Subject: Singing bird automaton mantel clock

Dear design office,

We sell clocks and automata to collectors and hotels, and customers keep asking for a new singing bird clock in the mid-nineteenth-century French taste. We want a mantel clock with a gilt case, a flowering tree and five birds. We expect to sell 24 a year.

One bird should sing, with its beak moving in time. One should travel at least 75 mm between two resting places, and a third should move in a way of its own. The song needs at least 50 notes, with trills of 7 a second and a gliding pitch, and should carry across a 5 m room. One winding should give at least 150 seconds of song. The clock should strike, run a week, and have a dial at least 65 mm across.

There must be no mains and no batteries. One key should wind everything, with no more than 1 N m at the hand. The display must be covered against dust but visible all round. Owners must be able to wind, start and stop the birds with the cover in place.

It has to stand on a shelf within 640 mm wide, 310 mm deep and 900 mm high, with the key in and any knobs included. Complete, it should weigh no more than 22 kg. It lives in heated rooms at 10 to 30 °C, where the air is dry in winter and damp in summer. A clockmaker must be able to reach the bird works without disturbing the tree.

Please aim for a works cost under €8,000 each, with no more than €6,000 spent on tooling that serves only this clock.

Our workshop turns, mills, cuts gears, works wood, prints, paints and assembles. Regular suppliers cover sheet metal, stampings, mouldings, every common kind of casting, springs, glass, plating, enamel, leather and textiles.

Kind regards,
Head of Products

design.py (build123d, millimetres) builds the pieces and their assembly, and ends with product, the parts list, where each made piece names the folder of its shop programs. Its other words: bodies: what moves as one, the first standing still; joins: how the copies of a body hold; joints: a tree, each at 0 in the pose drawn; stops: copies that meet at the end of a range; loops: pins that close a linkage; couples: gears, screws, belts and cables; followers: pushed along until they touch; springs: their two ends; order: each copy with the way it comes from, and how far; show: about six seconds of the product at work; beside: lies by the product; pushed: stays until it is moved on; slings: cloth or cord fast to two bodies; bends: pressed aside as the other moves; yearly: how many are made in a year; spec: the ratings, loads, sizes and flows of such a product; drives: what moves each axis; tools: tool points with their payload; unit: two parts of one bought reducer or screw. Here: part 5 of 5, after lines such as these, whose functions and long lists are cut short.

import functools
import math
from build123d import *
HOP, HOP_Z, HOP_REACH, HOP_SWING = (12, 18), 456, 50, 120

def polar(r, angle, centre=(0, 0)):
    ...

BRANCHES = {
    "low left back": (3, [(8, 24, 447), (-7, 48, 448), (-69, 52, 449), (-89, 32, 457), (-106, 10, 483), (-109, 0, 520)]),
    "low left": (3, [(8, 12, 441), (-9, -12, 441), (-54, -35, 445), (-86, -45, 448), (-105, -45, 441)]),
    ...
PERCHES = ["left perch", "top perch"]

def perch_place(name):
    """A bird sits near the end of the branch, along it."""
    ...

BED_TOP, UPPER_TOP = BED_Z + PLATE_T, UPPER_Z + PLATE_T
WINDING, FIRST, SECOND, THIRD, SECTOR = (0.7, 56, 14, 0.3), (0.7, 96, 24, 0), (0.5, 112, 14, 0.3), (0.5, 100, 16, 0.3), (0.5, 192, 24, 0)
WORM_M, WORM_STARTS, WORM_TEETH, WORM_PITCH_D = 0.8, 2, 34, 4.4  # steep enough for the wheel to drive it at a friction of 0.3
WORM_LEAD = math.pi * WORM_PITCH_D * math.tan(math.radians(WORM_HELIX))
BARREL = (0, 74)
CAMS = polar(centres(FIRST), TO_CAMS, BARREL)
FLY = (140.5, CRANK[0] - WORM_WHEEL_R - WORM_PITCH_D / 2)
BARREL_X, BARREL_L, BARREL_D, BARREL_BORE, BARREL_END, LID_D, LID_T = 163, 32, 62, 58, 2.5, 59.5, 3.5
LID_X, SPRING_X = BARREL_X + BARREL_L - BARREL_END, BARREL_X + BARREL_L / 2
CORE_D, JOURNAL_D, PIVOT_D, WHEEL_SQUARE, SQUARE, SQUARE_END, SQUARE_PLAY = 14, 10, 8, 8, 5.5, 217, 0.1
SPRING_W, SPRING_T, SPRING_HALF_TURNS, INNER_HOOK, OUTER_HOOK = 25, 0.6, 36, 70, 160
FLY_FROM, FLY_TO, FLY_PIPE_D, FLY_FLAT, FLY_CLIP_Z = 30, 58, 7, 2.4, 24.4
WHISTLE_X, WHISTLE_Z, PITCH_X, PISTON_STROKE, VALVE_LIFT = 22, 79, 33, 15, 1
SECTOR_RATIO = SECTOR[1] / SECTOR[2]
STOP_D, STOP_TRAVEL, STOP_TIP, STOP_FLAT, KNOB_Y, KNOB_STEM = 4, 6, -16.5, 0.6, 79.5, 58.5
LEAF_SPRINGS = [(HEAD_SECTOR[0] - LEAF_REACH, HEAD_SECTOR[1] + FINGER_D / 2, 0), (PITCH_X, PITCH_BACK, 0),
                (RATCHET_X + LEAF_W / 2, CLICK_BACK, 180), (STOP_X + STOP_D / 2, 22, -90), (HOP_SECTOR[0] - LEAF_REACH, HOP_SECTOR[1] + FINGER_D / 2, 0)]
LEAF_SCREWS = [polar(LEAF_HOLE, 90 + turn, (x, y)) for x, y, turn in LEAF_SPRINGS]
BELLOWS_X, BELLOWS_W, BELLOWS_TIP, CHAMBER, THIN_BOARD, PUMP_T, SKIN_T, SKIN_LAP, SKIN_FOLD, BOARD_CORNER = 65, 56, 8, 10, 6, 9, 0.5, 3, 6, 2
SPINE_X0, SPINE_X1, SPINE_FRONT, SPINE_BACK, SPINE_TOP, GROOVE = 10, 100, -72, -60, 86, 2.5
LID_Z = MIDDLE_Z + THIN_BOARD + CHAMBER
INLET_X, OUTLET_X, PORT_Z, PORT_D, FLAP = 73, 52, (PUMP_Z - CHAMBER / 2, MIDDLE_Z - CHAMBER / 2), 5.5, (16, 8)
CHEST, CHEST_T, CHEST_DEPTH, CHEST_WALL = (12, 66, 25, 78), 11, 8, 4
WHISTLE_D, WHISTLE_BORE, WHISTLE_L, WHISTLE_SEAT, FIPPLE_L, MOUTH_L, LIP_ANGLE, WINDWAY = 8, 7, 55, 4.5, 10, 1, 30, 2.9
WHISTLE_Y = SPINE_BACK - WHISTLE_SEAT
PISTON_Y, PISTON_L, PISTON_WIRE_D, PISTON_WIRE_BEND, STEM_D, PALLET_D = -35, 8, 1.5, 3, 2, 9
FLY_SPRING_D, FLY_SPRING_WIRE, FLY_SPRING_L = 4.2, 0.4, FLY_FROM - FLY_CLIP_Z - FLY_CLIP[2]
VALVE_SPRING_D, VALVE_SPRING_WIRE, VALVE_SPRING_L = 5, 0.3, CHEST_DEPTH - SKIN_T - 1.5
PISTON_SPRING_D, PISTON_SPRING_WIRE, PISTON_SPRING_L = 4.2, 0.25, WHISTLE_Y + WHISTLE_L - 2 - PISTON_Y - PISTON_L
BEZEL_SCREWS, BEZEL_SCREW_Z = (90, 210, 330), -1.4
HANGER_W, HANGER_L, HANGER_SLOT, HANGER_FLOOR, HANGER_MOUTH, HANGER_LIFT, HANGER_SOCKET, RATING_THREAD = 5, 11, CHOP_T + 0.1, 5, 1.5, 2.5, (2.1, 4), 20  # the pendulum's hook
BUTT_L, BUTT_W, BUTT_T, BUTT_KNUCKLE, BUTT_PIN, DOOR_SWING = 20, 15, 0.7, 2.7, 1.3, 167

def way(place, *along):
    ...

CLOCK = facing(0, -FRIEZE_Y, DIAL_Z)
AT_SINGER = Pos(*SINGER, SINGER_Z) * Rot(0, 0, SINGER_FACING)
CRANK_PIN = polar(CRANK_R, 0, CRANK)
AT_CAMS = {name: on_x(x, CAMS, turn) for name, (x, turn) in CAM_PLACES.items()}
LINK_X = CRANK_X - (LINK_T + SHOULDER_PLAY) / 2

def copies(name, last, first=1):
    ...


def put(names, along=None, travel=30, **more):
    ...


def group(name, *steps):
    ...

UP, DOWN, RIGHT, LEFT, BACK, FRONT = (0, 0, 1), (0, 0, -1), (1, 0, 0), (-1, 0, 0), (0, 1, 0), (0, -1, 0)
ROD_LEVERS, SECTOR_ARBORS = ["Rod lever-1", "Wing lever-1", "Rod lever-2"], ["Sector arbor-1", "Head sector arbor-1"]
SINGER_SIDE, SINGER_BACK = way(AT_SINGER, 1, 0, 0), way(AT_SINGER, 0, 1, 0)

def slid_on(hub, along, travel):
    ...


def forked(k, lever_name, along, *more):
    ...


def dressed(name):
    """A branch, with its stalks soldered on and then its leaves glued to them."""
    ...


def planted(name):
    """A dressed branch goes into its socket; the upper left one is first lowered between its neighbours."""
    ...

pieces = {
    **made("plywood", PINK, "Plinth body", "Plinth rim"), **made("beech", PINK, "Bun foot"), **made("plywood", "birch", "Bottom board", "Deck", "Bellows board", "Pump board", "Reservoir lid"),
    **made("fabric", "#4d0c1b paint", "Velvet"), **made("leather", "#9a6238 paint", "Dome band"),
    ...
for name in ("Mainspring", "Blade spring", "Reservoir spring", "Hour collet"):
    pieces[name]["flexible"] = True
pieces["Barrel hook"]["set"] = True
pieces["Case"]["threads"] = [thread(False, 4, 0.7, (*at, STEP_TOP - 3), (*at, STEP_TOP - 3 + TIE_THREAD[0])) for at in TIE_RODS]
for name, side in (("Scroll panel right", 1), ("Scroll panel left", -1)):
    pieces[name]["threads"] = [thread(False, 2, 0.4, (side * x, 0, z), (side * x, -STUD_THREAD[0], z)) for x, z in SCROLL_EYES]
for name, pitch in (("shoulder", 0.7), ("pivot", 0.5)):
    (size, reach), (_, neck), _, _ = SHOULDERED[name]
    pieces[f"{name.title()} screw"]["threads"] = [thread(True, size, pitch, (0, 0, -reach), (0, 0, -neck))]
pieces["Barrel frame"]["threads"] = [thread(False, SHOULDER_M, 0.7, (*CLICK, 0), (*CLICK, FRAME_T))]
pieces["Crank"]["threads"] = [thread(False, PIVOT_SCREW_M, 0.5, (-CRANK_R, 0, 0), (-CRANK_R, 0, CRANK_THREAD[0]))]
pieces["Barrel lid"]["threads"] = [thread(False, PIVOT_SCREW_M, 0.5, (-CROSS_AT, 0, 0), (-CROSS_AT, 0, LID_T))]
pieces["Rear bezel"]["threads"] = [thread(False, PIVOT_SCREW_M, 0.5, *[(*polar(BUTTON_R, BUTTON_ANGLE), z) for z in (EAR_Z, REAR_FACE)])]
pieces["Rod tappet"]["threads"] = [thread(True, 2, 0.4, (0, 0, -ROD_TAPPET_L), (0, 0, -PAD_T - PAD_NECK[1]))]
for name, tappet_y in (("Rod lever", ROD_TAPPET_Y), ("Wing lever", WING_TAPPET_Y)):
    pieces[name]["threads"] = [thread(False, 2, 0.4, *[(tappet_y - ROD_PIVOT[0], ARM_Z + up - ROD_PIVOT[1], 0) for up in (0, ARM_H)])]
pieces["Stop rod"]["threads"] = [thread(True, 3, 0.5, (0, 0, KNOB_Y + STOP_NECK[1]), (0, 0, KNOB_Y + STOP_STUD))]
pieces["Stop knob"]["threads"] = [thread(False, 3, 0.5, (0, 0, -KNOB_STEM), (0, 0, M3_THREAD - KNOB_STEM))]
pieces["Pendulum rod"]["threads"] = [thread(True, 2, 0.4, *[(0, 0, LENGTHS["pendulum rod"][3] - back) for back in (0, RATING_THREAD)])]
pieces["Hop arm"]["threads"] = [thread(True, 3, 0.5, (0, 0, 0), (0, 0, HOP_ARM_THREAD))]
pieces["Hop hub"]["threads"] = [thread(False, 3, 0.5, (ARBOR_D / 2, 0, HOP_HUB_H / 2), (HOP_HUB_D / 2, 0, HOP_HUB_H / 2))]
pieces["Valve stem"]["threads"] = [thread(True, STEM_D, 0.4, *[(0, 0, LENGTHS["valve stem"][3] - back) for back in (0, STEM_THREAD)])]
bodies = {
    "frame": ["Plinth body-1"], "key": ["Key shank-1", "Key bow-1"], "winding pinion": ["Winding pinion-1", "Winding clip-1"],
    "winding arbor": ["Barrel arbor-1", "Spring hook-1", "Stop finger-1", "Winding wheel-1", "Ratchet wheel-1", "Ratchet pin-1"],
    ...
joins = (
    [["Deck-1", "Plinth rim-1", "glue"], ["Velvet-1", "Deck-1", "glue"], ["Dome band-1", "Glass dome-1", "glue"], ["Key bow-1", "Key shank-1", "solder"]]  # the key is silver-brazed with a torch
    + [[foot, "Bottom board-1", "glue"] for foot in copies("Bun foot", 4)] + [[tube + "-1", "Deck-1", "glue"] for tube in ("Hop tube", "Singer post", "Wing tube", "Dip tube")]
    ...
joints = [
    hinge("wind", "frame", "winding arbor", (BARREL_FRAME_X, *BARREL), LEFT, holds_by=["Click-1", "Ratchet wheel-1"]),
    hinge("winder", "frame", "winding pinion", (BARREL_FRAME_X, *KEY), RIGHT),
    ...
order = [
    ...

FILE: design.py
    *[group(f"frame {k}", put(f"Train frame-{k}"), put(f"Steady pin-{k}", UP, 10)) for k in (1, 2)],
    group("train", put("@frame 1"), put("@shaft", LEFT, 30), put("@crank", LEFT, 70), put("@third", path=[[-6, 0, 0], [0, -60, -60]]), put("@frame 2", LEFT, 260),
          *slid_on("Cam pinion-1", RIGHT, 25), *slid_on("Crank-1", LEFT, 15),
          group("link", put("Pivot screw-1"), put("Bellows link-1", RIGHT, 12)), put("@link", LEFT, 15),
          *[step for name in list(AT_CAMS)[::-1] for step in slid_on(name, LEFT, 250)], put("End frame-1", LEFT, 15),
          put("@barrel", RIGHT, 30), put("@winding", RIGHT, 35), put("Ratchet wheel-1", RIGHT, 30), put("Ratchet pin-1", BACK, 30), put("Click-1", RIGHT, 30), put("Shoulder screw-1", RIGHT, 30)),
    group("valve", put("Valve stem-1"), put("Valve pallet-1", FRONT, 10), put("Valve pad-1", BACK, 85)),
    group("piston", put("Piston wire-1"), put("Whistle cap-1", FRONT, 35), put("Piston spring-1", FRONT, 35), put("Whistle piston-1", FRONT, 15)),
    group("whistle", put("Whistle tube-1"), put("Whistle plug-1", FRONT, 15), put("@piston", BACK, 35)),
    group("pump board", put("Pump board-1"), put("Pump pin-1", RIGHT, 25), put("Leather hinge-1", UP, 10)),
    group("lid", put("Reservoir lid-1"), put("Leather hinge-2", UP, 10), put("Spill flap-1", UP, 10), put("Spill weight-1", UP, 10)),
    group("bellows", put("Bellows spine-1"), put(copies("Valve flap", 2), BACK, 10), put(copies("Valve flap", 4, 3), FRONT, 10), put("Spine plug-1", UP, 10), put("Valve guide-1", BACK, 10),
          put(copies("Bellows board", 2), BACK, 20), put("@pump board", BACK, 80), put("@lid", BACK, 80), put("Bellows skin-3", BACK, 80), put("Bellows skin-2", BACK, 80), put("Bellows skin-1", BACK, 80),
          put(["Corner patch-1", "Corner patch-3"], LEFT, 10), put(["Corner patch-2", "Corner patch-4"], RIGHT, 10),
          put("@valve", FRONT, 85), put("Tappet lock nut-1", BACK, 15), put("Tappet nut-1", BACK, 15), put("Valve spring-1", FRONT, 10), put("Valve chest-1", FRONT, 15), put("@whistle", BACK, 90), put("Reservoir spring-1", UP, 15), put("Bellows screw-3", UP, 20)),
    *[group(f"sector arbor {k + 1}", put(arbor), put(f"Follower pin-{k + 1}", LEFT, 15)) for k, arbor in enumerate(SECTOR_ARBORS)],
    forked(1, "Pitch lever-1", UP), forked(2, "Valve lever-1", UP),
    *[forked(k + 3, name, DOWN, put(f"Rod tappet-{k + 1}", UP, 15), put(f"Rod lock nut-{k + 1}", DOWN, 15)) for k, name in enumerate(ROD_LEVERS)],
    group("vanes", put("Fly pipe-1"), put("Fly vane-1", FRONT, 10), put("Fly vane-2", BACK, 10)),
    group("fly", put("Worm-1"), put("Fly pin-1", RIGHT, 20), put("@vanes", DOWN, 45), put("Fly spring-1", DOWN, 15), put("Fly clip-1", LEFT, 20)),
    group("stop", put("Pillar-2"), put("Stop rod-1", FRONT, 30), put("Stop pin-1", RIGHT, 12), put("Pillar-1", FRONT, 75)),
    group("upper plate", put("Upper plate-1"), put(["@follower 3"], DOWN, 20), put(["@follower 4"], DOWN, 20), put(["@follower 5"], DOWN, 20), put(copies("Fork screw", 5, 3), UP, 15)),
    group("hop arbor", put("Hop arbor-1"), put("Upright pinion-1", DOWN, 15)),
    group("head tube", put("Head tube-1"), put("Upright pinion-2", DOWN, 15)),
    group("hop tube", put("Hop tube-1"), put("Tube bush-1", UP, 10)), group("singer post", put("Singer post-1"), put("Tube bush-2", UP, 10)),
    group("movement", put("Bedplate-1"), put("End plate-1", DOWN, 10), put(copies("End plate screw", 2), DOWN, 10), put("@train", UP, 30),
          put("@fly", path=[[0, 0, WORM_LEAD / 2], [0, -70, 0]], lead=WORM_LEAD, at=[*FLY, BED_TOP]), put("@stop", BACK, 110), put(copies("Pillar", 4, 3), UP, 90), put(copies("Bedplate screw", 12), DOWN, 15),
          put("@follower 1", path=[[0, 0, 2], [0, 40, 0]]), put("@follower 2", path=[[0, 0, 2], [0, -100, 0]]), put(copies("Fork screw", 2), DOWN, 15),
          put("@sector arbor 1", path=[[0, 0, 2.5], [0, 40, 0]]), put("@sector arbor 2", path=[[0, 0, 2.5], [0, 40, 0]]),
          put("@bellows", path=[[-5.5, 0, 0], [0, 0, 90]]), put(copies("Bellows screw", 2), DOWN, 20),
          put(copies("Blade spring", 5), UP, 90), put(copies("Spring screw", 5), UP, 90),  # each blade comes after what it presses, and is sprung back as it slides down past it
          put("@upper plate", UP, 30), put(copies("Upper plate screw", 9), UP, 15), *slid_on("Sector-1", UP, 15), *slid_on("Sector-2", UP, 15)),
    *[group(f"strap {k}", put(f"Strap-{k}"), put(f"Strap nut-{k}", FRONT, 70)) for k in (1, 2)],
    group("hour hand", put("Hour collet-1"), put("Hour hand-1", FRONT, 5)),
    group("clock", put(["Clock movement-1", "Centre arbor-1", "Hour wheel-1", "Pallet arbor-1", "Suspension spring-1", "Suspension chop-1"]), put("Dial-1", FRONT, 15), put("Bezel-1", FRONT, 20),
          *[put(f"Bezel screw-{k + 1}", way(CLOCK, *polar(1, a), 0), 10) for k, a in enumerate(BEZEL_SCREWS)],
          put("@hour hand", FRONT, 12), put("Minute hand-1", FRONT, 10), put("Hand nut-1", FRONT, 10), put("@strap 1", BACK, 30), put("@strap 2", BACK, 30), put(copies("Strap screw", 2), BACK, 70)),
    group("pendulum", put("Pendulum rod-1"), put("Pendulum hook-1", UP, 10), put("Pendulum bob-1", DOWN, 40), put("Rating nut-1", DOWN, 15)),
    group("button", put("Pivot screw-3"), put("Wave washer-1", FRONT, 10), put("Turn button-1", FRONT, 10)),
    group("door", put("Rear bezel-1"), put("Rear door-1", BACK, 10), put(["Hinge fixed leaf-1", "Hinge moving leaf-1"], BACK, 10), put("@button", BACK, 15)),
    group("scroll right", put("Scroll panel right-1"), put(copies("Panel stud", 2), BACK, 10), put("Panel ground-1", BACK, 15)),
    group("scroll left", put("Scroll panel left-1"), put(copies("Panel stud", 4, 3), BACK, 10), put("Panel ground-2", BACK, 15)),
    group("case", put("Case-1"), put("@scroll right", FRONT, 30), put("@scroll left", FRONT, 30), put(copies("Panel nut", 4), path=[[0, 15, 0], [0, 0, -70]]),
          put("Rockwork and trunk-1", UP, 60), put(copies("Rockwork screw", 4), DOWN, 100), put("@clock", FRONT, 120), put("@door", BACK, 20), put(copies("Door screw", 2), BACK, 20),
          put("@pendulum", path=[[0, 0, HANGER_LIFT], [0, 4.5, 0], [-11, 0, 0], [0, 0, -115]]), put(copies("Tie rod", 4), DOWN, 15)),
    group("step", put("Step front-1"), put("Apron-1", FRONT, 15), put(copies("Mount screw", 3), BACK, 80), put("Step back-1", BACK, 20), put("Side mount-1", RIGHT, 15), put("Side mount-2", LEFT, 15),
          put(copies("Mount screw", 5, 4), path=[[-15, 0, 0], [0, 0, 50]]), put(copies("Mount screw", 7, 6), path=[[15, 0, 0], [0, 0, 50]])),
    put("Deck-1"), put("Velvet-1", UP, 25), put("Plinth rim-1", DOWN, 25), put(copies("Deck dowel", 2) + copies("Deck spacer", 5), DOWN, 35),
    put(["Scroll foot right-1", "Scroll foot left-1", *copies("Scroll foot rear", 2)], UP, 20), put("@step", UP, 50), put("@case", UP, 130),
    put(copies("Tie washer", 4), DOWN, 15), put(copies("Tie nut", 4), DOWN, 15), put("@hop tube", UP, 360), put("@singer post", UP, 360), put(["Wing tube-1", "Dip tube-1"], UP, 360),
    # The arbors go into their tubes first, in plain sight; then the dowels lead the movement onto their pivots
    put("@hop arbor", DOWN, 390), put("@head tube", DOWN, 260), put("@movement", DOWN, 40), put(copies("Deck screw", 5), DOWN, 95),
    put("Plinth body-1", DOWN, 90), put(copies("Rim screw", 4), DOWN, 90), put("Stop knob-1", BACK, 60),
    put(["Beak wire-1", "Wing rod-1", "Dip rod-1"], UP, 400),
    group("dipper", put("Dipper leg-1"), put("Dipping bird-1", UP, 25), put("Dipper pin-1", FRONT, 30)), put("@dipper", path=[[0, 0, 26], [0, -90, 0]]),
    group("singer", put("Singer body-1"), put("Singer tail-1", SINGER_BACK, 30), put("Bird pin-2", SINGER_SIDE, 25), put(["Wing left-1", "Wing right-1"], UP, 15), put(copies("Bird pin", 4, 3), SINGER_BACK, 45)),
    put("@singer", UP, 140), group("head", put("Singer head-1"), put("Lower beak-1", way(AT_SINGER, 0, -1, 0), 20), put("Bird pin-1", SINGER_SIDE, 20)), put("@head", UP, 130),
    group("bottom", put("Bottom board-1"), put(copies("Bun foot", 4), DOWN, 15)), put("@bottom", DOWN, 20), put(copies("Board screw", 8), DOWN, 30),  # once the tappets are set
    put("Hop hub-1", UP, 20), put("Stem-1", UP, 50), put("Hop arm-1", LEFT, 20), put("Hopping bird-1", LEFT, 40),
    *map(dressed, BRANCHES), *map(planted, BRANCHES),
    *[put(f"Perched bird-{k + 1}", way(perch_place(name), 1, 0, 0), 40) for k, name in enumerate(PERCHES)],
    group("key", put("Key shank-1"), put("Key bow-1", RIGHT, 15)), put("@key", RIGHT, 70),
    group("dome", put("Glass dome-1"), put("Dome band-1", DOWN, 20)), put("@dome", UP, 20),
]

product = {
    "name": "Singing bird automaton mantel clock",
    "yearly": 24,
    "pieces": pieces,
    "bodies": bodies,
    "joins": joins,
    "joints": joints,
    "stops": [{"joint": "stop", "at": 0, "between": ["Stop rod-1", "Stop pin-1"]}, {"joint": "stop", "at": STOP_TRAVEL, "between": ["Stop rod-1", "Stop pin-1"]},
              {"joint": "door", "at": DOOR_SWING, "between": ["Rear door-1", "Case-1"]}],
    "loops": [{"between": ["link", "crank"], "at": [LINK_X, *CRANK_PIN], "axis": RIGHT}],
    "couples": [{"follows": "wind", "drive": "winder", "ratio": WINDING[2] / WINDING[1], "between": ["Winding wheel-1", "Winding pinion-1"]},
                {"follows": "cams", "drive": "barrel", "ratio": FIRST[1] / FIRST[2], "between": ["Cam pinion-1", "Barrel-1"]},
                {"follows": "third", "drive": "cams", "ratio": -SECOND[1] / SECOND[2], "between": ["Third arbor-1", "Cam wheel-1"]},
                {"follows": "crank", "drive": "third", "ratio": -THIRD[1] / THIRD[2], "between": ["Crank arbor-1", "Third wheel-1"]},
                {"follows": "fly", "drive": "crank", "ratio": WORM_TEETH / WORM_STARTS, "between": ["Worm-1", "Worm wheel-1"]},
                {"follows": "hop", "drive": "hop sector", "ratio": SECTOR_RATIO, "between": ["Upright pinion-1", "Sector-1"]},
                {"follows": "head", "drive": "head sector", "ratio": SECTOR_RATIO, "between": ["Upright pinion-2", "Sector-2"]},
                {"follows": "hour", "drive": "minute", "ratio": 1 / 12, "between": ["Hour wheel-1", "Centre arbor-1"], "unit": True}],
    "followers": [{"joint": joint, "between": [follower, driver], "toward": -1} for joint, follower, driver in (
        ("click", "Click-1", "Ratchet wheel-1"), ("pitch lever", "Pitch lever-1", "Pitch cam-1"), ("piston", "Piston wire-1", "Pitch lever-1"),
        ("valve lever", "Valve lever-1", "Note cam-1"), ("valve", "Tappet nut-1", "Valve lever-1"),
        ("hop sector", "Follower pin-1", "Hop cam-1"), ("head sector", "Follower pin-2", "Star cam-1"),
        ("beak lever", "Rod lever-1", "Note cam-2"), ("beak wire", "Beak wire-1", "Rod tappet-1"), ("beak", "Lower beak-1", "Beak wire-1"),
        ("wing lever", "Wing lever-1", "Wing cam-1"), ("wing rod", "Wing rod-1", "Rod tappet-2"), ("tail", "Singer tail-1", "Wing rod-1"),
        ("left wing", "Wing left-1", "Singer tail-1"), ("right wing", "Wing right-1", "Singer tail-1"),
        ("dip lever", "Rod lever-2", "Dip cam-1"), ("dip rod", "Dip rod-1", "Rod tappet-3"), ("dip", "Dipping bird-1", "Dip rod-1"))]
    + [{"joint": "stopwork", "between": ["Stop cross-1", "Stop finger-1"], "pushed": True}],
    "slings": [["Bellows skin-1", "frame", "pump board"], ["Bellows skin-2", "frame", "pump board"], ["Bellows skin-3", "frame", "reservoir lid"],
               *[[patch, "frame", board] for patch, board in zip(copies("Corner patch", 4), ["pump board"] * 2 + ["reservoir lid"] * 2)]],

    # There are no electrics: the bird mainspring and the clock's two springs are the whole supply
    "springs": [{"copy": "Mainspring-1", "from": ["winding arbor", [SPRING_X, *polar(CORE_D / 2, INNER_HOOK, BARREL)]], "to": ["barrel", [SPRING_X, *polar(BARREL_BORE / 2, OUTER_HOOK, BARREL)]]},
                {"copy": "Fly spring-1", "from": ["fly", [*FLY, FLY_FROM - FLY_SPRING_L]], "to": ["vanes", [*FLY, FLY_FROM]]},
                {"copy": "Valve spring-1", "from": ["frame", [WHISTLE_X, SPINE_FRONT - CHEST_DEPTH, CAMS[1]]], "to": ["valve", [WHISTLE_X, SPINE_FRONT - CHEST_DEPTH + VALVE_SPRING_L, CAMS[1]]]},
                {"copy": "Piston spring-1", "from": ["piston", [WHISTLE_X, PISTON_Y + PISTON_L, WHISTLE_Z]], "to": ["frame", [WHISTLE_X, PISTON_Y + PISTON_L + PISTON_SPRING_L, WHISTLE_Z]]},
                *[{"copy": f"Blade spring-{k + 1}", "from": ["frame", [*LEAF_SCREWS[k], BED_TOP]], "to": [body, [*LEAF_SPRINGS[k][:2], z]]}
                  for k, body, z in ((0, "head sector", CAMS[1]), (1, "pitch lever", CAMS[1]), (2, "click", 60), (4, "hop sector", CAMS[1]))]],
    "bends": [["Reservoir spring-1", "Reservoir lid-1"]],
    "drives": [{"joint": "barrel", "by": ["Barrel arbor-1", "Barrel-1"], "rated": 2.2, "peak": 2.8, "speed": 7.5},  # the motor is the mainspring between these two, and the fly sets its speed
               {"joint": "minute", "by": ["Clock movement-1", "Centre arbor-1"], "rated": 0.005, "peak": 0.01, "speed": 0.1}],
    "tools": [{"on": "Hop arm-1", "at": [HOP[0] - HOP_REACH, HOP[1], HOP_Z], "payload_kg": 0.007}],
    "beside": ["Glass dome-1", "Dome band-1"],
    "order": order,
    "show": [{"move": {"winder": 360}, "seconds": 1}, *[{"move": {"barrel": 7.5 * k, "minute": 10 * k, "pendulum": 4 * (-1) ** k}, "seconds": 1, "steady": True} for k in range(1, 7)]],
    "spec": {"grams": 16000,
             "work": [{"drive": "barrel", "by": "motor", "out": "hop", "travel": HOP_SWING, "newtons": 10, "rated": 2200}],  # the clockwork motor throws the bird out; a blade spring brings it back with 1.7 N mm
             "loads": [{"joint": "wind", "newton_metres": 2.8}],
             "flows": [{"of": "air", "bar": 0.004, "in": [OUTLET_X, SPINE_BACK - 2, LID_Z - CHAMBER / 2], "out": [WHISTLE_X, WHISTLE_Y + FIPPLE_L + MOUTH_L / 2, WHISTLE_Z + 2],
                        "open": {"valve": VALVE_LIFT}, "shut": {"valve": 0}, "bore": 0.5}]},
}
